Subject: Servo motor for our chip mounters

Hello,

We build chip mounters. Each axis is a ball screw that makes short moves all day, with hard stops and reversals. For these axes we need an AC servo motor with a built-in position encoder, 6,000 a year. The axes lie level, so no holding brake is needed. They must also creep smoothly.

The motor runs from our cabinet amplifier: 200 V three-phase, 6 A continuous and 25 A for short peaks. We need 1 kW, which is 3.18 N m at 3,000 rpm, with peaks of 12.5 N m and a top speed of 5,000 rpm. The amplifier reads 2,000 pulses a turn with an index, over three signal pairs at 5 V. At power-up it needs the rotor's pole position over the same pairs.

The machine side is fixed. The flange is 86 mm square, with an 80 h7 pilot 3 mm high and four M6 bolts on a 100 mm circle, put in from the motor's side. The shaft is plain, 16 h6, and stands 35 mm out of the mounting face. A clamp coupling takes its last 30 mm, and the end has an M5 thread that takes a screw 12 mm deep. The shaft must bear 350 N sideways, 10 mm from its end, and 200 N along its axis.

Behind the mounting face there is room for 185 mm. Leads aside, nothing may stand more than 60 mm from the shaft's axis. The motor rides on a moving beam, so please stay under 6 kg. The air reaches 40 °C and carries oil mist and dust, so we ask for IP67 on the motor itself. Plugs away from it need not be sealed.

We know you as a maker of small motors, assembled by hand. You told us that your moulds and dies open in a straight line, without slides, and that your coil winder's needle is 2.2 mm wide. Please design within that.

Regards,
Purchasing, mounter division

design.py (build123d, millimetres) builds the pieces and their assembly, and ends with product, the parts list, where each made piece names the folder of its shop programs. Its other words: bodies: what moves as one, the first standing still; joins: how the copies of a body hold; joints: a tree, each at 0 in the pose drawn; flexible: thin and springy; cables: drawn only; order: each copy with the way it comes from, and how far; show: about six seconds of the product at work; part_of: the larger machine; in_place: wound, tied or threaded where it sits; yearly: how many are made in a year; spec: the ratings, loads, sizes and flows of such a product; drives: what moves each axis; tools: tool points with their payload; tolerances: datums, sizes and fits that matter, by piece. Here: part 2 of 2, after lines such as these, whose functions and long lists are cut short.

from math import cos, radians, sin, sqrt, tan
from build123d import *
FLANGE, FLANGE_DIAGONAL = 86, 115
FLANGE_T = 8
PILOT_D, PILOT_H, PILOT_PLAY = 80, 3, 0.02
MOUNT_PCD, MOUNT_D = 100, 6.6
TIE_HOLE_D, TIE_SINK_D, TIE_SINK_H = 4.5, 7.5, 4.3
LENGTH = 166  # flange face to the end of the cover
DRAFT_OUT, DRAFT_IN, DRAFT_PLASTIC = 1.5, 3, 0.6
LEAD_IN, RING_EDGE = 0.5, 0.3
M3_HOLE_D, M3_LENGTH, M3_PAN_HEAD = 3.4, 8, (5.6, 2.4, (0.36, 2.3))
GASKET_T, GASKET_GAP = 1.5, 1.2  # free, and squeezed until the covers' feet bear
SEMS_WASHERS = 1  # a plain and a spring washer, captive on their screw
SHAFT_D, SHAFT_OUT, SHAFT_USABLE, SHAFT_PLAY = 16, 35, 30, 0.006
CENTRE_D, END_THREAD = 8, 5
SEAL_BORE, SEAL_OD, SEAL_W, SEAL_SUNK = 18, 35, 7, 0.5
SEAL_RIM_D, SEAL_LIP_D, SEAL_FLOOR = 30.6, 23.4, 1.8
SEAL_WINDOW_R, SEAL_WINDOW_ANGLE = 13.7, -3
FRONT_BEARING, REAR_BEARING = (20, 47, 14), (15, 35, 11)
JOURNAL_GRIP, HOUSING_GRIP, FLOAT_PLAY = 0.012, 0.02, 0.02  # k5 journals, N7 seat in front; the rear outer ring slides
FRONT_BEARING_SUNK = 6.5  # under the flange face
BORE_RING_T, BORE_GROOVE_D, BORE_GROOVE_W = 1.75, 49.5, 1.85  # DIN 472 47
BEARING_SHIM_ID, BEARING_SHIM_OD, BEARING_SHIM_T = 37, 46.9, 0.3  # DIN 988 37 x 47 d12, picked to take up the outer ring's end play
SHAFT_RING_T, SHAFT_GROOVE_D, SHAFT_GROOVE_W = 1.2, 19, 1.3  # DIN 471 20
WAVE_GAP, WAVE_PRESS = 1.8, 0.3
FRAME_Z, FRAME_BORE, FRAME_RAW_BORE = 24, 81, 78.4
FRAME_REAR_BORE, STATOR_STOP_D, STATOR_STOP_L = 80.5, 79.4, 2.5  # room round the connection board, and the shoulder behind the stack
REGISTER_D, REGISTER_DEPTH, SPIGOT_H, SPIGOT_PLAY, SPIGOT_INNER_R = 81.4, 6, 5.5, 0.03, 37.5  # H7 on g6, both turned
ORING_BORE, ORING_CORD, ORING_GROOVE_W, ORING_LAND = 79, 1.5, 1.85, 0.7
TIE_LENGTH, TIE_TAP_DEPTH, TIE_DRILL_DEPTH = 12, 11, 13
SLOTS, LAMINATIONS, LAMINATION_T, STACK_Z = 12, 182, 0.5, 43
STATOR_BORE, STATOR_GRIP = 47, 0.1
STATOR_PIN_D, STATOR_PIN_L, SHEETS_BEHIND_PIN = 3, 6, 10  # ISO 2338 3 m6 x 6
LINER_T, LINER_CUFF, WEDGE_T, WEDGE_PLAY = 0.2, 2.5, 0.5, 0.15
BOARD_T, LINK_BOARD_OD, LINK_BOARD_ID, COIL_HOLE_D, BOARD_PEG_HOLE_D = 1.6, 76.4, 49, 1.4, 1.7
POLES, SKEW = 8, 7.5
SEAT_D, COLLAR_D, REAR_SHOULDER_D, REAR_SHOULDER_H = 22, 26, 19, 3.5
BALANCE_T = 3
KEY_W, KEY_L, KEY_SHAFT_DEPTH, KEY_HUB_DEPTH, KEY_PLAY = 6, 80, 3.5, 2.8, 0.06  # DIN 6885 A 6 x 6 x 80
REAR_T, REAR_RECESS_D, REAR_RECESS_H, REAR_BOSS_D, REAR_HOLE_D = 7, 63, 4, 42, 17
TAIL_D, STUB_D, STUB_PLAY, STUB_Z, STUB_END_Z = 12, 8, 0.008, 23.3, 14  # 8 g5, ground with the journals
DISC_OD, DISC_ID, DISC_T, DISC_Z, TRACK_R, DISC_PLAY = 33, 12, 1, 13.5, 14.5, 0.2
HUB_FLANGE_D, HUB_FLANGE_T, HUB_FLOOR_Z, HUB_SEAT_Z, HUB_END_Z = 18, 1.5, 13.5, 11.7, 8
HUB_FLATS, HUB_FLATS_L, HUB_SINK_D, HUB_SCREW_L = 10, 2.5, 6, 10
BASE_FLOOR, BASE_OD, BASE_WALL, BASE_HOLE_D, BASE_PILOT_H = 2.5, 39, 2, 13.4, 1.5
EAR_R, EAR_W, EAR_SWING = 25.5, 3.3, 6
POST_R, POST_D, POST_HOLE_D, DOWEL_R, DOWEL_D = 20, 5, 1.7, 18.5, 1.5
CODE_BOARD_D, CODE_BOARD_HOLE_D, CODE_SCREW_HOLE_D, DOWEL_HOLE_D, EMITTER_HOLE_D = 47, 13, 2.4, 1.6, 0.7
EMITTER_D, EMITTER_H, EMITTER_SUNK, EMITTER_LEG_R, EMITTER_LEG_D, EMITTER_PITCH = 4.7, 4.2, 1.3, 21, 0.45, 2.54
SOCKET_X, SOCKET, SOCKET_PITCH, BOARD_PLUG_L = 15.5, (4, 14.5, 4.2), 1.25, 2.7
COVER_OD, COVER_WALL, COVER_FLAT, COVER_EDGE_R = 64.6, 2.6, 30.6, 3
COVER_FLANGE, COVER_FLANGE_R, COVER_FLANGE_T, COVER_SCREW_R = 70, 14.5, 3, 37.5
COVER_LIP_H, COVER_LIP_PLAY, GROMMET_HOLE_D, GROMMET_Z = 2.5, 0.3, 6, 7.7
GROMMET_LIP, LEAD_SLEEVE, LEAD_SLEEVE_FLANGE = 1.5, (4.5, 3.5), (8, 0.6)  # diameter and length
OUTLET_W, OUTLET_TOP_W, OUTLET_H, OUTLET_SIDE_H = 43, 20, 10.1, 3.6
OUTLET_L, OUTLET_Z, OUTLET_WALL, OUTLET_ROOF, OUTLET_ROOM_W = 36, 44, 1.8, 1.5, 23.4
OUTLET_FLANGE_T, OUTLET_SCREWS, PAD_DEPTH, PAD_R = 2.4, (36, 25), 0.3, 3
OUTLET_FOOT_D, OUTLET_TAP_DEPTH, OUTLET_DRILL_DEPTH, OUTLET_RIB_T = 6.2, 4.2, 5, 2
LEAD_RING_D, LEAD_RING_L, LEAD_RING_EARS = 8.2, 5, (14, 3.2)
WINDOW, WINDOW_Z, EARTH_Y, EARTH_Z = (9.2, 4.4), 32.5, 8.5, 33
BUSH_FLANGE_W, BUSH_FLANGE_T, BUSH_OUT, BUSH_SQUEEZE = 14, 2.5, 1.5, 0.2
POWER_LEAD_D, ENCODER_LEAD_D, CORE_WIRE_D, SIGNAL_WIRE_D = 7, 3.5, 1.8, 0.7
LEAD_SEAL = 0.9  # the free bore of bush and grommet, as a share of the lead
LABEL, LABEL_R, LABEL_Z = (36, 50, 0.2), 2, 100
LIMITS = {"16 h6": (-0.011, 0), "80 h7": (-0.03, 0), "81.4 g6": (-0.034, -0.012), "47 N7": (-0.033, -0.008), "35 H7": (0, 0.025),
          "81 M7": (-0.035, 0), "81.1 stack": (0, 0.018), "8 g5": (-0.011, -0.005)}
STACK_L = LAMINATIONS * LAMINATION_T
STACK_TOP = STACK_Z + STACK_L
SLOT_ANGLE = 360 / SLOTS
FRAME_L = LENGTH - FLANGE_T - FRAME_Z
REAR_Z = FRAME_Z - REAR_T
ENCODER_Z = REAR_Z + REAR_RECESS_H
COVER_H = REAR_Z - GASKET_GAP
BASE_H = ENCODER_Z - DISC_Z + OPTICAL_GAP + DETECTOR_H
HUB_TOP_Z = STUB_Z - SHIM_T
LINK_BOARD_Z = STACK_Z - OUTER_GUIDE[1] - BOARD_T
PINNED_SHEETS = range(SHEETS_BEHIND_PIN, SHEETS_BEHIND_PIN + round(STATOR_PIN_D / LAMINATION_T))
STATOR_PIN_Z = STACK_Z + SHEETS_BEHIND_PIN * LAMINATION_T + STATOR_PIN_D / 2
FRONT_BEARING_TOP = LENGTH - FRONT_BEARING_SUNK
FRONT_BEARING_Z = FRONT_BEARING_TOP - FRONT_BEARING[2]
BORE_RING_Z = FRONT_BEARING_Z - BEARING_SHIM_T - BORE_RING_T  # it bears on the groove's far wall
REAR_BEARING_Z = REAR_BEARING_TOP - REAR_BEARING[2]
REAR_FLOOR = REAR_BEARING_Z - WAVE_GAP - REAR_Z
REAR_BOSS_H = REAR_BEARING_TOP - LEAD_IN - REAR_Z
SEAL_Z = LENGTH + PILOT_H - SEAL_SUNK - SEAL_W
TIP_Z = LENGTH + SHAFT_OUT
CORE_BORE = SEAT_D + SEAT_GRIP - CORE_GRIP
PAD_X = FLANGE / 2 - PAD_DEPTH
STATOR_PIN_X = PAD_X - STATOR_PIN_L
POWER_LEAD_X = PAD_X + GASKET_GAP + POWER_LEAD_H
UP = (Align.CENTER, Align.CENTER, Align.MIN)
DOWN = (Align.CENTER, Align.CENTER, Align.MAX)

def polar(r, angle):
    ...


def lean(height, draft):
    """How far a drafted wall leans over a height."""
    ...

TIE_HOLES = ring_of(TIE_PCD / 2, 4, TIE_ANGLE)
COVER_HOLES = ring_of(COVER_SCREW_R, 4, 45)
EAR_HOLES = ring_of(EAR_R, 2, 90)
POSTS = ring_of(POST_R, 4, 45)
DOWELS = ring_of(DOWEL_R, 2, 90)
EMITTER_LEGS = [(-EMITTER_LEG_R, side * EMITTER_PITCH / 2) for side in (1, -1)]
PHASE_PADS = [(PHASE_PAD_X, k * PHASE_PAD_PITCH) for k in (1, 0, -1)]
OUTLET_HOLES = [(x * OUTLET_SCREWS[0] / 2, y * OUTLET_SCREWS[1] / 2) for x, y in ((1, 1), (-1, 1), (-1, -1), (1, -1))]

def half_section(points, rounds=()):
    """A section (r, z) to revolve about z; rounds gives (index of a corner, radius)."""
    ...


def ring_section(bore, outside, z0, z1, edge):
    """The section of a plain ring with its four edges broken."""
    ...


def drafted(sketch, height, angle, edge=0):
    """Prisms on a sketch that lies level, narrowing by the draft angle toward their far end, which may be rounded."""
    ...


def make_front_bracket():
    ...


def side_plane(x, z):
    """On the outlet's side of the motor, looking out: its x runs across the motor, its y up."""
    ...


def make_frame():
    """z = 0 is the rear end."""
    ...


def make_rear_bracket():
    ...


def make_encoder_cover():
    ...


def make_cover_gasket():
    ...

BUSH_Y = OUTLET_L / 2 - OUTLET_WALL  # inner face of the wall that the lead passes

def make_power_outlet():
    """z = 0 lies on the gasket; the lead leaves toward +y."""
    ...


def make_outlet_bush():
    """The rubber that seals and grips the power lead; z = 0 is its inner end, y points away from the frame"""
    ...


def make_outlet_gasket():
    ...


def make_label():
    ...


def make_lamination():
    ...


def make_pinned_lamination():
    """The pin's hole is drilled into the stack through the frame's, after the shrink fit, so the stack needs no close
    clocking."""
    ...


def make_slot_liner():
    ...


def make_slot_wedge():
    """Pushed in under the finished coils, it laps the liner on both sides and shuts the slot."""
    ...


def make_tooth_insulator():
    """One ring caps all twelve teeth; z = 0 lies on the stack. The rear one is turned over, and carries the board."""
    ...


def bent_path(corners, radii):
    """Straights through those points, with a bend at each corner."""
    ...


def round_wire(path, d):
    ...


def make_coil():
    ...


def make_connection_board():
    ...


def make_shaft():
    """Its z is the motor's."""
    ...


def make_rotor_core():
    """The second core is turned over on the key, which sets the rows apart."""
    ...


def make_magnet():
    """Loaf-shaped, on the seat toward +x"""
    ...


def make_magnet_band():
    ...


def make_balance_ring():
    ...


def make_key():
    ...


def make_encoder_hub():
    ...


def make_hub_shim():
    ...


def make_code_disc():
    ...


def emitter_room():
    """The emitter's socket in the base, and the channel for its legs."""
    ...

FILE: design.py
def make_encoder_base():
    """z = 0 lies on the rear bracket, and +z points to the board. It is fitted turned over about y."""
    outer, inner = BASE_OD / 2, BASE_OD / 2 - BASE_WALL
    with BuildPart() as base:
        # Two ears with slots, for phasing
        with BuildSketch(mode=Mode.PRIVATE) as ears:
            RectangleRounded(13, 2 * (EAR_R + EAR_W), 4)
        add(drafted(ears.sketch, BASE_FLOOR, DRAFT_PLASTIC))
        with BuildSketch(mode=Mode.PRIVATE) as slots:
            with Locations(*EAR_HOLES):
                SlotCenterToCenter(2 * lean(EAR_R, EAR_SWING / 2), M3_HOLE_D)
        extrude(slots.sketch, BASE_FLOOR, taper=-DRAFT_PLASTIC, mode=Mode.SUBTRACT)
        # Floor, dust ring and the pilot that centres it
        Cylinder(inner, BASE_FLOOR, align=UP, mode=Mode.SUBTRACT)
        pilot, hole = REAR_HOLE_D / 2 - 0.05, BASE_HOLE_D / 2
        revolve(half_section([(hole, -BASE_PILOT_H), (pilot - 0.3, -BASE_PILOT_H), (pilot, 0.5 - BASE_PILOT_H), (pilot, 0), (outer, 0),
                              (outer - lean(BASE_H, DRAFT_PLASTIC), BASE_H), (inner + lean(BASE_H, DRAFT_PLASTIC), BASE_H),
                              (inner, BASE_FLOOR), (hole + 0.1, BASE_FLOOR)], rounds=[(7, 0.6)]))
        # Posts and dowels for the board
        with Locations(*POSTS):
            Cone(POST_D / 2, POST_D / 2 - lean(BASE_H, DRAFT_PLASTIC), BASE_H, align=UP)
        with Locations(*[(x, y, BASE_H) for x, y in POSTS]):
            Cone(POST_HOLE_D / 2 - 0.07, POST_HOLE_D / 2, 6.5, align=DOWN, mode=Mode.SUBTRACT)
        with Locations(*[(x, y, BASE_H) for x, y in DOWELS]):
            Cone(DOWEL_D / 2, DOWEL_D / 2 - 0.1, BOARD_T, align=UP)
        # The emitter's boss
        with Locations((-TRACK_R, 0)):
            Cone(EMITTER_D / 2 + 1.6, EMITTER_D / 2 + 1.5, EMITTER_SUNK + EMITTER_H - 1, align=UP)
        add(emitter_room(), mode=Mode.SUBTRACT)
    return base.part


def make_emitter():
    """Infrared emitter in a TO-46 can with a lens, its legs formed to reach the board."""
    leg_z, r = EMITTER_SUNK - 0.7, EMITTER_D / 2
    with BuildPart() as emitter:
        with Locations((-TRACK_R, 0, EMITTER_SUNK)):
            Cylinder(r + 0.35, 0.3, align=UP)
            Cylinder(r, EMITTER_H, align=UP)
        fillet(emitter.edges().sort_by(Axis.Z)[-1], 1)
        for x, y in EMITTER_LEGS:
            way = [(-TRACK_R, y, EMITTER_SUNK + 1), (-TRACK_R, y, leg_z), (x, y, leg_z), (x, y, BASE_H + BOARD_T + 0.6)]
            add(round_wire(bent_path(way, (0.6, 0.6)), EMITTER_LEG_D))
    return emitter.part


def make_encoder_board():
    """Fitted turned over: the detector on its underside faces the disc."""
    with BuildPart() as board:
        with BuildSketch():
            Circle(CODE_BOARD_D / 2)
            Circle(CODE_BOARD_HOLE_D / 2, mode=Mode.SUBTRACT)
            for places, d in ((POSTS, CODE_SCREW_HOLE_D), (DOWELS, DOWEL_HOLE_D), (EMITTER_LEGS, EMITTER_HOLE_D)):
                with Locations(*places):
                    Circle(d / 2, mode=Mode.SUBTRACT)
        extrude(amount=BOARD_T)
    return board.part


def board_plug_nose():
    """The part of the plug that enters the socket, with its key."""
    with BuildSketch(Plane.YZ.offset(SOCKET[0] / 2)) as nose:
        with Locations((0, SOCKET[2] / 2)):
            Rectangle(SOCKET[1] - 3, SOCKET[2] - 1.8)
        with Locations((3, SOCKET[2] / 2 + 1)):
            Rectangle(2, 1.2)
    return nose.sketch


def make_board_socket():
    with BuildPart() as socket:
        Box(*SOCKET, align=UP)
        extrude(board_plug_nose(), 1 - SOCKET[0], mode=Mode.SUBTRACT)
    return socket.part


def make_board_plug():
    with BuildPart() as plug:
        extrude(board_plug_nose(), 1 - SOCKET[0])
        with Locations((SOCKET[0] / 2, 0, SOCKET[2] / 2)):
            Box(BOARD_PLUG_L, SOCKET[1] - 2, SOCKET[2] - 0.4, align=(Align.MIN, Align.CENTER, Align.CENTER))
    return plug.part


# Bought parts

def seal_case_section():
    rim, outside = SEAL_RIM_D / 2 + 0.6, SEAL_OD / 2 - 0.8
    return half_section([(SEAL_LIP_D / 2, 0.5), (outside, 0.5), (outside, SEAL_W - 1), (rim, SEAL_W - 1),
                         (rim, SEAL_FLOOR - 0.3), (SEAL_LIP_D / 2, SEAL_FLOOR - 0.3)])


def make_seal_case():
    with BuildPart() as case:
        revolve(seal_case_section())
    return case.part


def make_shaft_seal():
    """z = 0 is its closed side. The case shows in six windows at the bottom of the groove."""
    lip, outside, rim, back = SEAL_BORE / 2, SEAL_OD / 2, SEAL_RIM_D / 2, SEAL_LIP_D / 2
    with BuildPart() as seal:
        revolve(half_section([(lip + 1.6, 0), (outside - 0.4, 0), (outside, 0.6), (outside, SEAL_W - 0.5), (outside - 0.5, SEAL_W),
                              (rim, SEAL_W), (rim, SEAL_FLOOR), (back - 0.2, SEAL_FLOOR), (back - 0.4, 3.6), (back, 4.2), (back, 5.6),
                              (back - 0.8, SEAL_W - 0.6), (lip + 0.9, SEAL_W - 0.6), (lip, 5.2), (lip, 4.8), (lip + 1.4, 2.6)]))
        revolve(seal_case_section(), mode=Mode.SUBTRACT)
        with BuildSketch(Plane.XY.offset(SEAL_FLOOR)):
            with PolarLocations(SEAL_WINDOW_R, 6, SEAL_WINDOW_ANGLE):
                Rectangle(1.6, 2.4)
        extrude(amount=-0.4, mode=Mode.SUBTRACT)
    return seal.part


def make_inner_ring(bore, outside, width):
    with BuildPart() as ring:
        revolve(ring_section(bore, bore + 0.32 * (outside - bore), 0, width, 0.3))
        with Locations((0, 0, width / 2)):
            Torus((bore + outside) / 4, 0.14 * (outside - bore) + 0.04, mode=Mode.SUBTRACT)
    return ring.part


def make_outer_ring(bore, outside, width):
    with BuildPart() as ring:
        revolve(ring_section(bore + 0.34 * (outside - bore), outside, 0, width, 0.3))
        with Locations((0, 0, width / 2)):
            Torus((bore + outside) / 4, 0.14 * (outside - bore))
    return ring.part


def make_bearing_shim():
    """Between the front bearing and its retaining ring: it keeps the rotor, and so the code disc, in place when the warm seat lets go."""
    with BuildPart() as shim:
        with BuildSketch():
            Circle(BEARING_SHIM_OD / 2)
            Circle(BEARING_SHIM_ID / 2, mode=Mode.SUBTRACT)
        extrude(amount=BEARING_SHIM_T)
    return shim.part


def make_retaining_ring(groove_d, t, width, way):
    """way is -1 for a ring in a bore, whose lugs point inward, and +1 for one on a shaft."""
    lug_r = groove_d / 2 + way * width * 0.75
    with BuildPart() as ring:
        with BuildSketch():
            Circle(groove_d / 2 + max(way, 0) * width)
            Circle(groove_d / 2 + min(way, 0) * width, mode=Mode.SUBTRACT)
            lugs = [polar(lug_r, side * 13) for side in (1, -1)]
            with Locations(*lugs):
                Circle(width * 0.65)
                Circle(width * 0.3, mode=Mode.SUBTRACT)
            Polygon((0, 0), polar(groove_d, -4), polar(groove_d, 4), align=None, mode=Mode.SUBTRACT)
        extrude(amount=t)
    return ring.part


def make_wave_washer():
    """Three waves, squeezed from 3 to the gap's 1.8, which gives 70 N."""
    bore, outside, t = 28, 34.5, 0.4
    height = lambda angle: (WAVE_GAP + WAVE_PRESS - t) * (1 - cos(radians(3 * angle))) / 2
    with BuildPart() as washer:
        rims = [Edge.make_spline([(*polar(d / 2, a), height(a)) for a in range(0, 360, 10)], periodic=True, parameters=list(range(37)))
                for d in (bore, outside)]
        add(Solid.extrude(Face.make_surface_from_curves(*rims), (0, 0, t)))
    return washer.part


def make_o_ring():
    with BuildPart() as ring:
        Torus((ORING_BORE + ORING_CORD) / 2, ORING_CORD / 2)
    return ring.part


def make_socket_screw(d, length, head_d, key):
    """ISO 4762."""
    with BuildPart() as screw:
        revolve(half_section([(0, -length), (0.38 * d, -length), (d / 2, 0.12 * d - length), (d / 2, 0), (head_d / 2, 0),
                              (head_d / 2, 0.9 * d), (0.45 * head_d, d), (0, d)]))
        with BuildSketch(Plane.XY.offset(d)):
            RegularPolygon(key / 2, 6, major_radius=False)
        extrude(amount=-0.55 * d, mode=Mode.SUBTRACT)
    return screw.part


def make_sems_screw(bare):
    """An M3 screw with its captive washers; z = 0 is the plain washer's bearing face."""
    with BuildPart() as screw:
        with Locations((0, 0, SEMS_WASHERS)):
            add(bare)
        for k, d in enumerate((6, 5.6)):
            with Locations((0, 0, k * SEMS_WASHERS / 2)):
                Cylinder(d / 2, SEMS_WASHERS / 2, align=UP)
    return screw.part


def make_pan_screw(d, length, head_d, head_h, point):
    """Cross-recessed pan head; point gives the length and the end diameter of its tip."""
    with BuildPart() as screw:
        revolve(half_section([(0, -length), (point[1] / 2, -length), (d / 2, point[0] - length), (d / 2, 0), (head_d / 2, 0),
                              (head_d / 2, head_h / 2), (0.42 * head_d, 0.82 * head_h), (0.3 * head_d, head_h), (0, head_h)]))
        with BuildSketch(Plane.XY.offset(head_h)):
            for angle in (0, 90):
                Rectangle(0.5 * head_d, 0.12 * head_d, rotation=angle)
        extrude(amount=-0.55 * head_h, mode=Mode.SUBTRACT)
    return screw.part


LUG_T, LUG_L, LUG_BARREL_D, LOCK_WASHER_T = 0.8, 8.5, 3, 0.4


def make_lock_washer():
    """DIN 6797 A 3.2, its teeth pressed flat."""
    with BuildPart() as washer:
        with BuildSketch():
            Circle(6 / 2)
            Circle(3.2 / 2, mode=Mode.SUBTRACT)
            with PolarLocations(6 / 2, 6):
                Rectangle(1.4, 1.2, mode=Mode.SUBTRACT)
        extrude(amount=LOCK_WASHER_T)
    return washer.part


def make_stator_pin():
    with BuildPart() as pin:
        Cylinder(STATOR_PIN_D / 2, STATOR_PIN_L, align=UP)
        chamfer(pin.edges().filter_by(GeomType.CIRCLE), RING_EDGE)
    return pin.part


def make_lead_ring():
    """Pinched onto the power lead's sheath. Its ears bear on the outlet's rib when the lead is pulled, and on the roof when it is twisted."""
    (span, ear), strip = LEAD_RING_EARS, LEAD_RING_D - POWER_LEAD_D
    with BuildPart() as ring:
        with BuildSketch():
            Circle(LEAD_RING_D / 2)
            RectangleRounded(ear, span, 1)
            Circle(POWER_LEAD_D / 2, mode=Mode.SUBTRACT)
            RectangleRounded(ear - strip, span - strip, 0.4, mode=Mode.SUBTRACT)
        extrude(amount=-LEAD_RING_L)
    return ring.part


def make_lead_sleeve():
    """Crimped on the encoder lead's sheath behind the grommet; its flange is wider than the cover's hole."""
    with BuildPart() as sleeve:
        for d, length in (LEAD_SLEEVE, LEAD_SLEEVE_FLANGE):
            Cylinder(d / 2, length, align=DOWN)
        Hole(ENCODER_LEAD_D / 2)
    return sleeve.part


def make_earth_lug():
    """Ring terminal for M3; the barrel points to +y."""
    with BuildPart() as lug:
        with BuildSketch():
            Circle(5.5 / 2)
            Rectangle(2.4, LUG_L - 3, align=(Align.CENTER, Align.MIN))
            Circle(3.2 / 2, mode=Mode.SUBTRACT)
        extrude(amount=LUG_T)
        with BuildSketch(Plane.XZ.offset(-LUG_L)):
            with Locations((0, LUG_BARREL_D / 2)):
                Circle(LUG_BARREL_D / 2)
                Circle(CORE_WIRE_D / 2, mode=Mode.SUBTRACT)
        extrude(amount=4)
    return lug.part


GROMMET_NECK_L = COVER_WALL + 0.3


def make_encoder_grommet():
    """z = 0 is the cover's outer face; the tail eases the lead's bend."""
    bore, neck, flange, wall = LEAD_SEAL * ENCODER_LEAD_D / 2, GROMMET_HOLE_D / 2 + 0.2, GROMMET_HOLE_D / 2 + 1.25, GROMMET_NECK_L
    with BuildPart() as grommet:
        revolve(half_section([(bore, -wall - GROMMET_LIP), (neck, -wall - GROMMET_LIP), (flange, -wall - 0.5), (flange, -wall), (neck, -wall),
                              (neck, 0), (flange, 0), (flange, 1.5), (neck, 2), (bore + 1, 6), (bore, 6)]))
    return grommet.part


def make_window_grommet():
    """It lines the frame's window, where the phase cores pass; z = 0 is the outlet's seat"""
    lining, flange, wall = 0.6, 0.6, PAD_X - FRAME_REAR_BORE / 2 + 0.3
    with BuildPart() as grommet:
        for z, height, grow, taper in ((0, 0.8, flange, 0), (0, -wall, 0, 0), (-wall, -0.8, flange, 30)):
            with BuildSketch(Plane.XY.offset(z)):
                SlotOverall(*[size + 2 * grow for size in WINDOW])
            extrude(amount=height, taper=taper)
        with BuildSketch():
            SlotOverall(*[size - 2 * lining for size in WINDOW])
        extrude(amount=2 * wall, both=True, mode=Mode.SUBTRACT)
    return grommet.part


POWER_PLUG, POWER_PLUG_PITCH = (24, 12.6, 12.6), 5.7
ENCODER_PLUG = (28, 16, 13)


def make_power_plug():
    """Four ways, keyed and latched; the cores enter at x = 0 and it lies on z = 0. Hidden by the flange"""
    length, width, height = POWER_PLUG
    with BuildPart() as plug:
        with BuildSketch(Plane.YZ):
            RectangleRounded(width, height, 0.8, align=(Align.CENTER, Align.MIN))
        extrude(amount=length - 9)
        with BuildSketch(Plane.YZ.offset(length - 9)):
            with Locations((0, height / 2)):
                with GridLocations(POWER_PLUG_PITCH, POWER_PLUG_PITCH, 2, 2):
                    Circle(2.4)
                with Locations((POWER_PLUG_PITCH / 2, POWER_PLUG_PITCH / 2)):
                    Rectangle(4.8, 4.8)
                with GridLocations(POWER_PLUG_PITCH, POWER_PLUG_PITCH, 2, 2):
                    Circle(1.5, mode=Mode.SUBTRACT)
        extrude(amount=9)
        with BuildSketch(Plane.XZ):
            Polygon((8, height), (11, height), (11, height + 1.5), (19, height + 1.5), (19, height + 0.5), (21, height + 1.5),
                    (21, height + 2.7), (3, height + 2.7), (3, height + 1.5), (8, height + 1.5), align=None)
        extrude(amount=2, both=True)
    return plug.part


def make_encoder_plug():
    """Nine ways in a hood with a cable clamp; the lead enters at x = 0 and it lies on z = 0."""
    length, width, height = ENCODER_PLUG
    with BuildPart() as plug:
        with BuildSketch():
            Polygon((0, -4.5), (7, -width / 2), (length - 7, -width / 2), (length - 7, width / 2), (7, width / 2), (0, 4.5), align=None)
        extrude(amount=height)
        chamfer(plug.edges().group_by(Axis.Z)[-1] + plug.edges().group_by(Axis.Z)[0], 1)
        with BuildSketch(Plane.YZ.offset(length - 7)):
            with Locations((0, height / 2)):
                Trapezoid(width - 3, height - 3, 82)
                with GridLocations(3.2, 2.8, 3, 3):
                    Circle(0.8, mode=Mode.SUBTRACT)
        extrude(amount=7)
    return plug.part


# Places
OVER = Rot(180, 0, 0)
ON_PAD = side_plane(PAD_X, OUTLET_Z).location
ON_GASKET = ON_PAD * Pos(0, 0, GASKET_GAP)
ON_ENCODER_SEAT = Pos(0, 0, ENCODER_Z) * Rot(0, 180, 0)
ON_CODE_BOARD = ON_ENCODER_SEAT * Pos(0, 0, BASE_H + BOARD_T)
AT_EARTH = ON_PAD * Pos(EARTH_Y, EARTH_Z - OUTLET_Z)
AT_POWER_PLUG = Pos(-50.5, 7, 0) * Rot(0, 0, -84)
AT_ENCODER_PLUG = Pos(-61, -21, 0) * Rot(0, 0, -60)
TEETH = [Rot(0, 0, k * SLOT_ANGLE) for k in range(SLOTS)]
IN_SLOTS = [tooth * Rot(0, 0, SLOT_ANGLE / 2) * Pos(0, 0, STACK_Z - LINER_CUFF) for tooth in TEETH]
CORE_PLACES = [Pos(0, 0, STACK_TOP) * OVER, Pos(0, 0, STACK_Z)]
LEAD_SLEEVE_X = COVER_FLAT - GROMMET_NECK_L - GROMMET_LIP
LEAD_RING_Z = OUTLET_Z + BUSH_Y - BUSH_FLANGE_T - OUTLET_RIB_T - lean(OUTLET_H, DRAFT_PLASTIC)
ORING_MIDDLE = ORING_LAND + ORING_GROOVE_W / 2

if __name__ == "__main__":
    lamination, pinned_lamination, coil = make_lamination(), make_pinned_lamination(), make_coil()
    liner, wedge, insulator = make_slot_liner(), make_slot_wedge(), make_tooth_insulator()
    core, magnet, balance_ring, o_ring = make_rotor_core(), make_magnet(), make_balance_ring(), make_o_ring()
    tie_screw, m3_screw = make_socket_screw(4, TIE_LENGTH, 7, 3), make_socket_screw(3, M3_LENGTH, 5.5, 2.5)
    board_screw = make_pan_screw(2.2, 6.5, 4.2, 1.8, (1.8, 0.4))
    base_screw, outlet_screw = make_sems_screw(m3_screw), make_sems_screw(make_pan_screw(3, M3_LENGTH, *M3_PAN_HEAD))
    assembly = Compound(children=[
        Pos(0, 0, LENGTH) * make_front_bracket(),  # Front bracket-1
        Pos(0, 0, FRAME_Z) * make_frame(),  # Frame-1
        Pos(0, 0, REAR_Z) * make_rear_bracket(),  # Rear bracket-1
        Location() * make_encoder_cover(),  # Encoder cover-1
        Pos(0, 0, REAR_Z - GASKET_T) * make_cover_gasket(),  # Cover gasket-1
        *[Pos(0, 0, z) * o_ring for z in (LENGTH - FLANGE_T - ORING_MIDDLE, FRAME_Z + ORING_MIDDLE)],  # O-ring
        *[Pos(x, y, LENGTH - TIE_SINK_H) * tie_screw for x, y in TIE_HOLES],  # Front screw
        *[Pos(x, y, REAR_Z + TIE_SINK_H) * OVER * tie_screw for x, y in TIE_HOLES],  # Rear screw
        *[Pos(x, y, COVER_H - COVER_FLANGE_T) * OVER * m3_screw for x, y in COVER_HOLES],  # Cover screw
        Plane((-FLANGE / 2, 0, LABEL_Z), x_dir=(0, -1, 0), z_dir=(-1, 0, 0)).location * make_label(),  # Rating label-1
        *[Pos(0, 0, STACK_Z + k * LAMINATION_T) * lamination for k in range(LAMINATIONS) if k not in PINNED_SHEETS],  # Stator lamination
        *[Pos(0, 0, STACK_Z + k * LAMINATION_T) * pinned_lamination for k in PINNED_SHEETS],  # Pinned lamination
        *[slot * liner for slot in IN_SLOTS],  # Slot liner
        *[slot * wedge for slot in IN_SLOTS],  # Slot wedge
        *[end * insulator for end in (Pos(0, 0, STACK_TOP), Pos(0, 0, STACK_Z) * OVER)],  # Tooth insulator
        *[tooth * Pos(0, 0, STACK_Z) * coil for tooth in TEETH],  # Coil
        Pos(0, 0, LINK_BOARD_Z) * make_connection_board(),  # Connection board-1
        side_plane(STATOR_PIN_X, STATOR_PIN_Z).location * make_stator_pin(),  # Stator pin-1
        Location() * make_shaft(),  # Shaft-1
        side_plane(SEAT_D / 2 - KEY_SHAFT_DEPTH, STACK_Z + STACK_L / 2).location * make_key(),  # Key-1
        *[place * core for place in CORE_PLACES],  # Rotor core
        *[place * Rot(0, 0, SKEW / 2 + 360 * k / POLES) * magnet for place in CORE_PLACES for k in range(POLES)],  # Magnet
        *[Pos(0, 0, z) * balance_ring for z in (STACK_TOP, STACK_Z - BALANCE_T)],  # Balance ring
        Pos(0, 0, STACK_Z - BALANCE_T) * make_magnet_band(),  # Magnet band-1
        Pos(0, 0, FRONT_BEARING_Z) * make_inner_ring(*FRONT_BEARING),  # Front bearing inner-1
        Pos(0, 0, FRONT_BEARING_Z) * make_outer_ring(*FRONT_BEARING),  # Front bearing outer-1
        Pos(0, 0, REAR_BEARING_Z) * make_inner_ring(*REAR_BEARING),  # Rear bearing inner-1
        Pos(0, 0, REAR_BEARING_Z) * make_outer_ring(*REAR_BEARING),  # Rear bearing outer-1
        Pos(0, 0, FRONT_BEARING_Z - BEARING_SHIM_T) * make_bearing_shim(),  # Bearing shim-1
        Pos(0, 0, BORE_RING_Z) * make_retaining_ring(BORE_GROOVE_D, BORE_RING_T, 4.4, -1),  # Bore ring-1
        Pos(0, 0, FRONT_BEARING_TOP) * make_retaining_ring(SHAFT_GROOVE_D, SHAFT_RING_T, 2.6, 1),  # Shaft ring-1
        Pos(0, 0, REAR_BEARING_Z - WAVE_GAP) * make_wave_washer(),  # Wave washer-1
        Pos(0, 0, SEAL_Z) * make_shaft_seal(),  # Shaft seal-1
        Pos(0, 0, SEAL_Z) * make_seal_case(),  # Seal case-1
        ON_ENCODER_SEAT * make_encoder_base(),  # Encoder base-1
        ON_ENCODER_SEAT * make_emitter(),  # Emitter-1
        *[ON_ENCODER_SEAT * Pos(x, y, BASE_FLOOR) * base_screw for x, y in EAR_HOLES],  # Base screw
        Pos(0, 0, HUB_TOP_Z) * make_hub_shim(),  # Hub shim-1
        Location() * make_encoder_hub(),  # Encoder hub-1
        Pos(0, 0, DISC_Z) * make_code_disc(),  # Code disc-1
        Pos(0, 0, HUB_SEAT_Z) * OVER * make_socket_screw(3, HUB_SCREW_L, 5.5, 2.5),  # Hub screw-1
        ON_ENCODER_SEAT * Pos(0, 0, BASE_H) * make_encoder_board(),  # Encoder board-1
        *[ON_CODE_BOARD * Pos(x, y) * board_screw for x, y in POSTS],  # Board screw
        ON_CODE_BOARD * Pos(SOCKET_X, 0) * make_board_socket(),  # Board socket-1
        ON_CODE_BOARD * Pos(SOCKET_X, 0) * make_board_plug(),  # Board plug-1
        side_plane(COVER_FLAT, GROMMET_Z).location * make_encoder_grommet(),  # Encoder grommet-1
        side_plane(LEAD_SLEEVE_X, GROMMET_Z).location * make_lead_sleeve(),  # Lead sleeve-1
        side_plane(PAD_X, WINDOW_Z).location * make_window_grommet(),  # Window grommet-1
        ON_PAD * make_outlet_gasket(),  # Outlet gasket-1
        ON_GASKET * make_power_outlet(),  # Power outlet-1
        ON_GASKET * Pos(0, BUSH_Y - BUSH_FLANGE_T, -BUSH_SQUEEZE / 2) * Rot(90, 180, 0) * make_outlet_bush(),  # Outlet bush-1
        Pos(POWER_LEAD_X, 0, LEAD_RING_Z) * make_lead_ring(),  # Lead ring-1
        *[ON_GASKET * Pos(x, y, OUTLET_FLANGE_T) * outlet_screw for x, y in OUTLET_HOLES],  # Outlet screw
        AT_EARTH * make_earth_lug(),  # Earth lug-1
        AT_EARTH * Pos(0, 0, LUG_T) * make_lock_washer(),  # Lock washer-1
        AT_EARTH * Pos(0, 0, LUG_T + LOCK_WASHER_T) * make_pan_screw(3, 5, *M3_PAN_HEAD),  # Earth screw-1
        AT_POWER_PLUG * make_power_plug(),  # Power plug-1
        AT_ENCODER_PLUG * make_encoder_plug(),  # Encoder plug-1
    ])


def copies(name, count, first=1):
    return [f"{name}-{k}" for k in range(first, first + count)]


def put(names, way, travel, **more):
    return {"put": [names] if isinstance(names, str) else names, "from": list(way), "travel": travel, **more}


def cable(d, finish, *way):
    """way: points, or (point, direction); a plain point takes its direction from its neighbours."""
    points = [Vector(p[0] if len(p) == 2 else p) for p in way]
    heading = lambda k: (points[k + 1] - points[k]).normalized() + (points[k] - points[k - 1]).normalized()
    through = [["stator", tuple(points[k]), tuple((Vector(p[1]) if len(p) == 2 else heading(k)).normalized())] for k, p in enumerate(way)]
    return {"d": d, "finish": finish, "through": through}


def held_to(fit, drawn, z):
    """A round face about the axis, at that z of its piece, with the fit's limits counted from its diameter as drawn."""
    nominal = float(fit.split()[0])
    return {"at": [0, drawn / 2, z], "size": [round(nominal + limit - drawn, 3) for limit in LIMITS[fit]]}


def on(place, x, y, z):
    return tuple((place * Pos(x, y, z)).position)


def along(place, x, y, z):
    return tuple(Vector(on(place, x, y, z)) - place.position)


ABOVE, BELOW, RIGHT, LEFT = (0, 0, 1), (0, 0, -1), (1, 0, 0), (-1, 0, 0)
STACK = copies("Stator lamination", LAMINATIONS - len(PINNED_SHEETS))
STACK[SHEETS_BEHIND_PIN:SHEETS_BEHIND_PIN] = copies("Pinned lamination", len(PINNED_SHEETS))
COILS, LINERS, WEDGES, MAGNETS = copies("Coil", SLOTS), copies("Slot liner", SLOTS), copies("Slot wedge", SLOTS), copies("Magnet", 2 * POLES)
SHEATH_Z, PHASE_Z = LEAD_RING_Z - LEAD_RING_L - 0.5, WINDOW_Z - 0.5
EARTH_LOOP_X = PAD_X + LUG_BARREL_D / 2
SHEATH_END, SHEATH_WAY = (-61, 36, 5), (0.05, -1, -0.05)
PHASE_COLOURS = ("red plastic", "white plastic", "black plastic")
SIGNAL_COLOURS = ("red", "black", "blue", "brown", "green", "purple", "white", "yellow", "grey")
LOOP_Z = 4.8  # the encoder lead's loop lies under the board's parts and round the hub
SIGNAL_SHEATH_END = (-24.7, 8.2, LOOP_Z)
PLUG_WAYS = [on(AT_POWER_PLUG, 0, y * POWER_PLUG_PITCH / 2, (POWER_PLUG[2] + z * POWER_PLUG_PITCH) / 2) for y, z in ((1, 1), (1, -1), (-1, -1), (-1, 1))]
INTO_PLUG = along(AT_POWER_PLUG, 1, 0, 0)
SEMS_SCREW = {"material": "bolt steel 23MnB4", "finish": "blackened steel", "grams": 0.9,
              "threads": [{"male": True, "d": 3, "pitch": 0.5, "from": [0, 0, 0], "to": [0, 0, SEMS_WASHERS - M3_LENGTH]}]}
SEAL_NAME = "rotary shaft seal DIN 3760 A 18 x 35 x 7 NBR"
FRONT_BEARING_NAME = "ball bearing 6204-2RS C3, 20 x 47 x 14"  # both its rings are tight, which takes up a normal clearance
REAR_BEARING_NAME = "ball bearing 6202-2RS C3, 15 x 35 x 11"  # its seals keep the grease off the code disc; its inner ring is tight and runs warm

product = {
    "name": "AC servo motor, 200 V, 1 kW, 86 mm flange",
    "yearly": 6000,
    "pieces": {
        "Front bracket": {"folder": "front_bracket", "material": "aluminium A380", "finish": "#505156 paint"},
        "Frame": {"folder": "frame", "material": "aluminium 6063-T6", "finish": "#2b2c2f paint"},
        "Rear bracket": {"folder": "rear_bracket", "material": "aluminium A380", "finish": "#2b2c2f paint"},
        "Encoder cover": {"folder": "encoder_cover", "material": "aluminium A380", "finish": "#2b2c2f paint"},
        "Cover gasket": {"folder": "cover_gasket", "material": "rubber NBR", "finish": "black rubber"},
        "Rating label": {"folder": "rating_label", "material": "PET", "finish": "#c9cbce plastic"},
        "Stator lamination": {"folder": "stator_lamination", "material": "electrical steel M400-50A", "finish": "steel"},
        "Pinned lamination": {"folder": "pinned_lamination", "material": "electrical steel M400-50A", "finish": "steel"},
        "Slot wedge": {"folder": "slot_wedge", "material": "PET", "finish": "white plastic", "flexible": True},
        "Slot liner": {"folder": "slot_liner", "material": "PET", "finish": "white plastic", "flexible": True},
        "Tooth insulator": {"folder": "tooth_insulator", "material": "PBT-GF30 V0", "finish": "#e8dfc4 plastic"},
        # Enamelled wire: flexible while it is wound, and stiff once varnished
        "Coil": {"folder": "coil", "material": "copper", "finish": "copper", "flexible": True},
        "Connection board": {"folder": "connection_board", "material": "FR4", "finish": "green plastic"},
        "Shaft": {"folder": "shaft", "material": "steel C45", "finish": "steel"},
        "Rotor core": {"folder": "rotor_core", "material": "sintered steel", "finish": "steel"},
        "Balance ring": {"folder": "balance_ring", "material": "brass C360", "finish": "brass"},
        "Encoder hub": {"folder": "encoder_hub", "material": "aluminium 6061-T6", "finish": "aluminium"},
        "Encoder base": {"folder": "encoder_base", "material": "PBT-GF30", "finish": "black plastic"},
        "Encoder board": {"folder": "encoder_board", "material": "FR4", "finish": "green plastic"},
        "Power outlet": {"folder": "power_outlet", "material": "PBT-GF30 V0", "finish": "#3c3d40 plastic"},
        "Outlet gasket": {"folder": "outlet_gasket", "material": "rubber NBR", "finish": "black rubber"},
        "Outlet bush": {"folder": "outlet_bush", "material": "rubber NBR", "finish": "black rubber"},

        "Magnet": {"bought": "loaf magnet NdFeB N42SH 13.8 x 3.5 x 45.2, nickel plated", "material": "neodymium", "finish": "nickel", "grams": 13},
        "Magnet band": {"bought": "retaining sleeve 45.4 x 46 x 97, aramid wound in epoxy", "material": "aramid fibre", "finish": "#c8b25a plastic", "grams": 5.7},
        "Key": {"bought": "parallel key DIN 6885 A 6 x 6 x 80", "material": "steel C45", "finish": "steel", "grams": 22},
        "Stator pin": {"bought": "ISO2338 3x6"},
        "Hub shim": {"bought": "shim washer DIN 988 8 x 14 x 0.3", "material": "steel DC01", "finish": "steel", "grams": 0.25},
        "Front bearing inner": {"bought": FRONT_BEARING_NAME, "material": "bearing steel 100Cr6", "finish": "steel", "grams": 30},
        "Front bearing outer": {"bought": FRONT_BEARING_NAME, "material": "bearing steel 100Cr6", "finish": "steel", "grams": 76},
        "Rear bearing inner": {"bought": REAR_BEARING_NAME, "material": "bearing steel 100Cr6", "finish": "steel", "grams": 13},
        "Rear bearing outer": {"bought": REAR_BEARING_NAME, "material": "bearing steel 100Cr6", "finish": "steel", "grams": 32},
        "Bearing shim": {"bought": "shim washer DIN 988 37 x 47 x 0.3", "material": "steel DC01", "finish": "steel", "grams": 1.5},
        "Bore ring": {"bought": "retaining ring DIN 472 47 x 1.75", "material": "spring steel", "finish": "blackened steel", "flexible": True, "grams": 7},
        "Shaft ring": {"bought": "retaining ring DIN 471 20 x 1.2", "material": "spring steel", "finish": "blackened steel", "flexible": True, "grams": 1.3},
        "Wave washer": {"bought": "wave spring washer 34.5 x 28 x 0.4 for 6202, free height 3", "material": "spring steel", "finish": "blackened steel", "flexible": True, "grams": 1},
        "Shaft seal": {"bought": SEAL_NAME, "material": "rubber NBR", "finish": "#36373a rubber", "grams": 3},
        "Seal case": {"bought": SEAL_NAME, "material": "steel DC01", "finish": "brass", "grams": 6},
        "O-ring": {"bought": "ORING 79x1.5", "material": "rubber NBR"},
        "Front screw": {"bought": "ISO4762 M4x12", "finish": "blackened steel"},
        "Rear screw": {"bought": "ISO4762 M4x12", "finish": "blackened steel"},
        "Cover screw": {"bought": "ISO4762 M3x8", "finish": "blackened steel"},
        "Outlet screw": {"bought": "pan head screw M3 x 8 with captive spring and plain washer", **SEMS_SCREW},
        "Base screw": {"bought": "socket screw M3 x 8 with captive spring and plain washer", **SEMS_SCREW},
        "Hub screw": {"bought": "ISO4762 M3x10"},
        "Board screw": {"bought": "TAPPING 2.2x6.5"},
        "Earth screw": {"bought": "ISO7045 M3x5"},
        "Lock washer": {"bought": "toothed lock washer DIN 6797 A 3.2", "material": "spring steel", "finish": "zinc steel", "grams": 0.05},
        "Lead ring": {"bought": "two-ear clamp for 7 mm, 5 wide, the power lead's strain relief", "material": "steel DC01", "finish": "zinc steel", "grams": 0.9},
        "Lead sleeve": {"bought": "flanged crimp sleeve 3.5 x 4.5 x 3.5, flange 8, the encoder lead's strain relief", "material": "brass C260", "finish": "tin", "grams": 0.3},
        "Earth lug": {"bought": "ring terminal M3 for 0.75 mm2", "material": "copper", "finish": "tin", "grams": 0.3},
        "Code disc": {"bought": "code disc 33 x 12 x 1, chrome on glass, 2000 lines with index and 8-pole commutation tracks", "material": "glass", "finish": "clear", "grams": 1.9},
        "Emitter": {"bought": "infrared LED 850 nm 50 mA, TO-46 with lens", "material": "steel", "finish": "nickel", "grams": 0.4},
        "Board socket": {"bought": "socket JST SM09B-GHS-TB, 9 ways, 1 A", "material": "PA6", "finish": "#eee8d5 plastic", "grams": 0.3},
        "Board plug": {"bought": "plug JST GHR-09V-S, 9 ways, 1 A", "material": "PBT", "finish": "white plastic", "grams": 0.2},
        "Encoder grommet": {"bought": "strain-relief grommet for 3.5 mm cable, hole 6", "material": "rubber NBR", "finish": "black rubber", "grams": 0.4},
        "Window grommet": {"bought": "oval grommet for a hole of 9.2 x 4.4, wall 2.5", "material": "rubber NBR", "finish": "black rubber", "grams": 0.15},
        "Power plug": {"bought": "power plug, 4 ways, pitch 5.7, 600 V 26 A", "material": "PA6", "finish": "#e6e2d6 plastic", "grams": 6},
        "Encoder plug": {"bought": "encoder plug, 9 ways, with hood and cable clamp", "material": "PA6", "finish": "#2b2c2f plastic", "grams": 9},
    },
    "tolerances": {
        "Front bracket": {"features": [held_to("80 h7", PILOT_D - PILOT_PLAY, PILOT_H / 2),
                                       held_to("81.4 g6", REGISTER_D - SPIGOT_PLAY, 1 - FLANGE_T - SPIGOT_H),
                                       held_to("47 N7", FRONT_BEARING[1] - HOUSING_GRIP, -FRONT_BEARING_SUNK - FRONT_BEARING[2] / 2)]},
        "Rear bracket": {"features": [held_to("81.4 g6", REGISTER_D - SPIGOT_PLAY, REAR_T + SPIGOT_H - 1),
                                      held_to("35 H7", REAR_BEARING[1] + FLOAT_PLAY, (REAR_FLOOR + REAR_BOSS_H) / 2)]},
        "Frame": {"features": [held_to("81 M7", FRAME_BORE, FRAME_L / 2)]},
        **{sheet: {"features": [held_to("81.1 stack", FRAME_BORE + STATOR_GRIP, LAMINATION_T / 2)]} for sheet in ("Stator lamination", "Pinned lamination")},
        "Shaft": {"features": [held_to("16 h6", SHAFT_D - SHAFT_PLAY, TIP_Z - SHAFT_USABLE / 2),
                               held_to("8 g5", STUB_D - STUB_PLAY, (STUB_END_Z + STUB_Z) / 2)]},
        "Rotor core": {"features": [{"at": [0, CORE_BORE / 2, STACK_L / 4], "size": "JS6"}]},
        "Balance ring": {"features": [{"at": [0, SEAT_D / 2, BALANCE_T / 2], "size": "H7"}]},
        "Encoder hub": {"features": [{"at": [0, STUB_D / 2, (HUB_FLOOR_Z + HUB_TOP_Z) / 2], "size": "H6"}]},
    },
    "bodies": {
        "stator": ["Frame-1"],
        "rotor": ["Shaft-1", "Key-1", *copies("Rotor core", 2), *MAGNETS, *copies("Balance ring", 2), "Magnet band-1", "Front bearing inner-1",
                  "Rear bearing inner-1", "Shaft ring-1", "Hub shim-1", "Encoder hub-1", "Code disc-1", "Hub screw-1"],
    },
    # All screws without a spring or lock washer, but for the tapping screws, are set with thread-locking compound.
    "joins": [
        # The stack is bonded with baking varnish and shrunk into the heated frame; the pin backs the fit up, round and lengthwise
        *[[a, b, "glue"] for a, b in zip(STACK, STACK[1:])],
        *[[sheet, "Frame-1", "press"] for sheet in STACK],
        ["Stator pin-1", "Frame-1", "press"],
        # The dip varnish bonds liners, wedges, insulators and coils to all that they touch; one partner is named for each
        *[[liner, STACK[LAMINATIONS // 2], "glue"] for liner in LINERS],
        *[[wedge, liner, "glue"] for wedge, liner in zip(WEDGES, LINERS)],
        ["Tooth insulator-1", STACK[-1], "glue"],
        ["Tooth insulator-2", STACK[0], "glue"],
        *[[coil, liner, "glue"] for coil, liner in zip(COILS, LINERS)],
        *[[coil, "Connection board-1", "solder"] for coil in COILS],
        # Cores, rings and bearings go onto the shaft warm
        *[[piece, "Shaft-1", "press"] for piece in ("Key-1", *copies("Rotor core", 2), *copies("Balance ring", 2), "Front bearing inner-1", "Rear bearing inner-1")],
        # Epoxy bonds magnets and rings to the cores, and fills the band; the band is named with the rings alone
        *[[magnet, f"Rotor core-{k // POLES + 1}", "glue"] for k, magnet in enumerate(MAGNETS)],
        *[[ring, core, "glue"] for ring, core in zip(copies("Balance ring", 2), copies("Rotor core", 2))],
        *[["Magnet band-1", ring, "glue"] for ring in copies("Balance ring", 2)],
        ["Shaft ring-1", "Shaft-1", "snap"],
        ["Bore ring-1", "Front bracket-1", "snap"],
        ["Front bearing outer-1", "Front bracket-1", "press"],
        # The seal is sold 0.3 over its seat and with its lip under the shaft's size; it is drawn as fitted
        ["Shaft seal-1", "Front bracket-1", "press"],
        # The hub turns on a mandrel while the disc's track is centred to 0.005 under a microscope; then the glue is cured
        ["Code disc-1", "Encoder hub-1", "glue"],
        ["Emitter-1", "Encoder base-1", "glue"],
        ["Emitter-1", "Encoder board-1", "solder"],
        ["Board socket-1", "Encoder board-1", "solder"],
        # The plug is pushed in and held by a latch of its own, which is left undrawn
        ["Board plug-1", "Board socket-1", "press"],
        ["Encoder grommet-1", "Encoder cover-1", "snap"],
        ["Window grommet-1", "Frame-1", "snap"],
        ["Rating label-1", "Frame-1", "glue"],
    ],
    "joints": [{"name": "shaft", "type": "hinge", "on": "stator", "moves": "rotor", "at": [0, 0, LENGTH], "axis": [0, 0, 1]}],
    "drives": [{"joint": "shaft", "by": [STACK[LAMINATIONS // 4], "Magnet-9"], "rated": 3.18, "peak": 12.5, "speed": 5000 * 6, "brake": False}],
    # A motor has no payload: this is the 200 N that such a shaft may bear along its axis
    "tools": [{"on": "Shaft-1", "at": [0, 0, TIP_Z], "payload_kg": 20}],
    # Supply: the amplifier stands in a cabinet of its own, with the fuses, the overload model, the dynamic brake and the contactor
    #   that the stop button opens. The motor has no brake, fan or heat sensor, and sheds its heat through frame and flange.
    # Rail 1: three phases, 200 V, 6 A rated and 25 A for seconds: power plug, lead of 4 x 0.75 mm2, cores U, V and W to the
    #   connection board, four coils in series a phase, star point on the board. The green and yellow core goes to the frame's lug
    #   by a loop, so that it is the last to go taut.
    # Rail 2: 5 V, 150 mA: encoder plug, shielded lead of four pairs and a drain wire, board plug and socket, to detector, emitter and
    #   line driver. Three pairs carry the pole signals at power-up, then A, B and the index. A loop in the cover lets it come off.
    # Each lead's cores run unbroken through its sheath; they are drawn only where they lie bare
    "cables": [
        cable(POWER_LEAD_D, "#38393b rubber", ((POWER_LEAD_X, 0, SHEATH_Z), ABOVE), ((POWER_LEAD_X, 0, OUTLET_Z + 21), ABOVE),
              ((47.7, 22, 87), (0, 1, 0)), (34, 52, 75), (14, 72, 53), (-18, 79.5, 28), (-46, 71, 12), (-59, 53, 6.5), (SHEATH_END, SHEATH_WAY)),
        *[cable(CORE_WIRE_D, colour, ((POWER_LEAD_X + dx, k * 1.9, SHEATH_Z), BELOW), ((POWER_LEAD_X + dx, k * 2, PHASE_Z + 6.5), BELOW),
                ((POWER_LEAD_X + dx - 6.5, k * 2, PHASE_Z), LEFT), ((34.5, k * 2, PHASE_Z), LEFT),
                ((*pad, LINK_BOARD_Z - CORE_WIRE_D / 2), (-1, k * 0.9, 0.05)))
          for colour, pad, (k, dx) in zip(PHASE_COLOURS, PHASE_PADS, ((1, 0.8), (0, 1.6), (-1, 0.8)))],
        cable(CORE_WIRE_D, "#7fa332 plastic", ((POWER_LEAD_X - 1.3, 0.6, SHEATH_Z), BELOW), ((POWER_LEAD_X - 1.8, 1.4, 43.4), BELOW),
              ((EARTH_LOOP_X + 1, -4.2, 37.8), (-0.15, -1, 0)), ((EARTH_LOOP_X, -9.8, 43.4), ABOVE), ((EARTH_LOOP_X, -4.2, 49), (0, 1, 0)),
              ((EARTH_LOOP_X, 2.9, 49), (0, 1, 0)), ((EARTH_LOOP_X, EARTH_Y, 43.4), BELOW),
              (on(AT_EARTH, 0, LUG_L, LUG_BARREL_D / 2), along(AT_EARTH, 0, -1, 0))),
        *[cable(CORE_WIRE_D, colour, (tuple(Vector(SHEATH_END) + offset), SHEATH_WAY), (way, INTO_PLUG))
          for colour, way, offset in zip(PHASE_COLOURS, PLUG_WAYS, ((1.3, 0, 1.3), (1.3, 0, -1.3), (-1.3, 0, -1.3)))],
        cable(CORE_WIRE_D, "#7fa332 plastic", (tuple(Vector(SHEATH_END) + (-1.3, 0, 1.3)), SHEATH_WAY), ((-57, 28, 14), (0.2, 0, 1)),
              ((-62.5, 31, 26), (-1, -0.2, 0.3)), ((-69, 22, 22), (0.1, -1, -0.8)), ((-59.5, 14, 13), (1, -0.6, -0.7)), (PLUG_WAYS[3], INTO_PLUG)),
        *[cable(SIGNAL_WIRE_D, f"{colour} plastic",
                (on(ON_CODE_BOARD, SOCKET_X + SOCKET[0] / 2 + BOARD_PLUG_L, (k - 4) * SOCKET_PITCH, SOCKET[2] / 2), LEFT),
                (tuple(Vector(SIGNAL_SHEATH_END) + Vector(k // 3 - 1, 0, k % 3 - 1) * SIGNAL_WIRE_D), (0, 1, 0)))
          for k, colour in enumerate(SIGNAL_COLOURS)],
        cable(ENCODER_LEAD_D, "#38393b rubber", (SIGNAL_SHEATH_END, (0, 1, 0)), ((-11, 22, LOOP_Z), RIGHT), ((0, 22, LOOP_Z), RIGHT),
              ((11, 11, LOOP_Z + 1), (0, -1, 0.12)), ((LEAD_SLEEVE_X - LEAD_SLEEVE[1] - 0.7, 0, GROMMET_Z), RIGHT),
              ((COVER_FLAT + 6.5, 0, GROMMET_Z), RIGHT), ((55, 19, 7), (0, 1, -0.1)), (47, 41, 3), (28, 66, 2), (14.5, 87.5, 2), (3, 104.5, 2),
              (-15, 111, 2), (-47, 102, 2), (-66, 86, 2), (-72, 64, 2), (-74.5, 38, 2), (-67.5, 20, 2), (-60.5, 5, 2.5), ((-62.5, -12.5, 5.5), (-0.15, -1, 0.15)),
              (on(AT_ENCODER_PLUG, 0, 0, ENCODER_PLUG[2] / 2), along(AT_ENCODER_PLUG, 1, 0, 0))),
    ],
    "order": [
        {"group": "wound stator", "steps": [
            {"put": [STACK[0]]},
            *[put(sheet, ABOVE, 2) for sheet in STACK[1:]],
            put(LINERS, ABOVE, STACK_L + 5),
            put("Tooth insulator-1", ABOVE, 6),
            put("Tooth insulator-2", BELOW, 6),
            {"put": COILS, "in_place": "wound"},
            put(WEDGES, ABOVE, STACK_L + 15),
            put("Connection board-1", BELOW, 6)]},
        {"group": "rotor", "steps": [
            {"put": ["Shaft-1"]},
            put("Balance ring-1", BELOW, 130),
            put("Key-1", RIGHT, 10),
            put("Rotor core-1", BELOW, 130),
            put("Rotor core-2", BELOW, 80),
            *[put(magnet, (*polar(1, side * (SKEW / 2 + 360 * k / POLES)), 0), 10) for row, side in ((MAGNETS[:POLES], -1), (MAGNETS[POLES:], 1)) for k, magnet in enumerate(row)],
            put("Balance ring-2", BELOW, 35),
            put("Magnet band-1", BELOW, 130),
            put(["Rear bearing inner-1", "Rear bearing outer-1"], BELOW, 30)]},
        {"group": "drive end", "steps": [
            {"put": ["Front bracket-1"]},
            put(["Front bearing inner-1", "Front bearing outer-1"], BELOW, 25),
            # The shim is gauged against the groove's far wall: the thickest, in steps of 0.05, behind which the ring still seats
            put("Bearing shim-1", BELOW, 10),
            put("Bore ring-1", BELOW, 10),
            put("O-ring-1", BELOW, 20),
            put("@rotor", BELOW, 70),
            put("Shaft ring-1", ABOVE, 50),
            put(["Shaft seal-1", "Seal case-1"], ABOVE, 50)]},
        {"group": "rear end", "steps": [{"put": ["Rear bracket-1"]}, put("O-ring-2", ABOVE, 15), put("Wave washer-1", ABOVE, 20)]},
        {"group": "encoder base", "steps": [{"put": ["Encoder base-1"]}, put("Emitter-1", ABOVE, 15)]},
        {"group": "disc", "steps": [{"put": ["Encoder hub-1"]}, put("Code disc-1", BELOW, 5)]},
        {"group": "encoder board", "steps": [{"put": ["Encoder board-1"]}, put("Board socket-1", BELOW, 5)]},
        {"group": "outlet", "steps": [{"put": ["Power outlet-1"]}, put("Outlet bush-1", LEFT, 12), put("Lead ring-1", LEFT, 12)]},
        {"group": "cover", "steps": [{"put": ["Encoder cover-1"]}, put("Encoder grommet-1", RIGHT, 10), put("Lead sleeve-1", LEFT, 6), put("Cover gasket-1", ABOVE, 5)]},
        {"put": ["Frame-1"]},
        put("@wound stator", ABOVE, 135),
        # Once the frame has cooled, its hole guides drill and reamer into the stack, wherever that has landed
        put("Stator pin-1", RIGHT, 8),
        put("Window grommet-1", RIGHT, 8),
        # The power lead's cores go through gasket and window, and are soldered to the board from the open rear end
        put("Outlet gasket-1", RIGHT, 5),
        put("Earth lug-1", RIGHT, 5),
        put("Lock washer-1", RIGHT, 5),
        put("Earth screw-1", RIGHT, 10),
        put("@outlet", RIGHT, 10),
        put(copies("Outlet screw", 4), RIGHT, 15),
        put("@drive end", ABOVE, 150),
        put(copies("Front screw", 4), ABOVE, 20),
        put("@rear end", BELOW, 30),
        put(copies("Rear screw", 4), BELOW, 20),
        # The shim is picked by the shaft shoulder's depth under the encoder's seat, and by the gauged heights of disc and detector
        put("Hub shim-1", BELOW, 15),
        put("@encoder base", BELOW, 15),
        put(copies("Base screw", 2), BELOW, 20),
        put("@disc", BELOW, 15),
        put("@encoder board", BELOW, 8),
        put(copies("Board screw", 4), BELOW, 10),
        put("Board plug-1", LEFT, 6),
        # Direct current holds the rotor on a pole. With the board live, the hub is turned by its flats to the edge of signal U,
        # and held there while its screw is tightened; the base's slots trim the rest
        put("Hub screw-1", BELOW, 15),
        put("@cover", BELOW, 22),
        put(copies("Cover screw", 4), BELOW, 25),
        put("Rating label-1", LEFT, 5),
        put(["Power plug-1", "Encoder plug-1"], LEFT, 30),
    ],
    # A mounter's ball screw: short moves, stops and reversals
    "show": [{"move": {"shaft": angle}, "seconds": seconds} for angle, seconds in ((720, 1.5), (630, 0.6), (900, 0.9), (-180, 2), (0, 1))],
    "part_of": "chip mounter",
    "spec": {
        "size": [None, None, TIP_Z], "grams": 5100, "volts": 200, "watts": 1000, "ip": 67,
        "mates": [["Front bracket-1", f"PCD {MOUNT_PCD}"], ["Shaft-1", f"M{END_THREAD}"]],
        "loads": [{"joint": "shaft", "newton_metres": 12.5}, {"on": "Shaft-1", "newtons": 350, "way": [1, 0, 0], "at": [0, 0, TIP_Z - 10]}],
    },
}
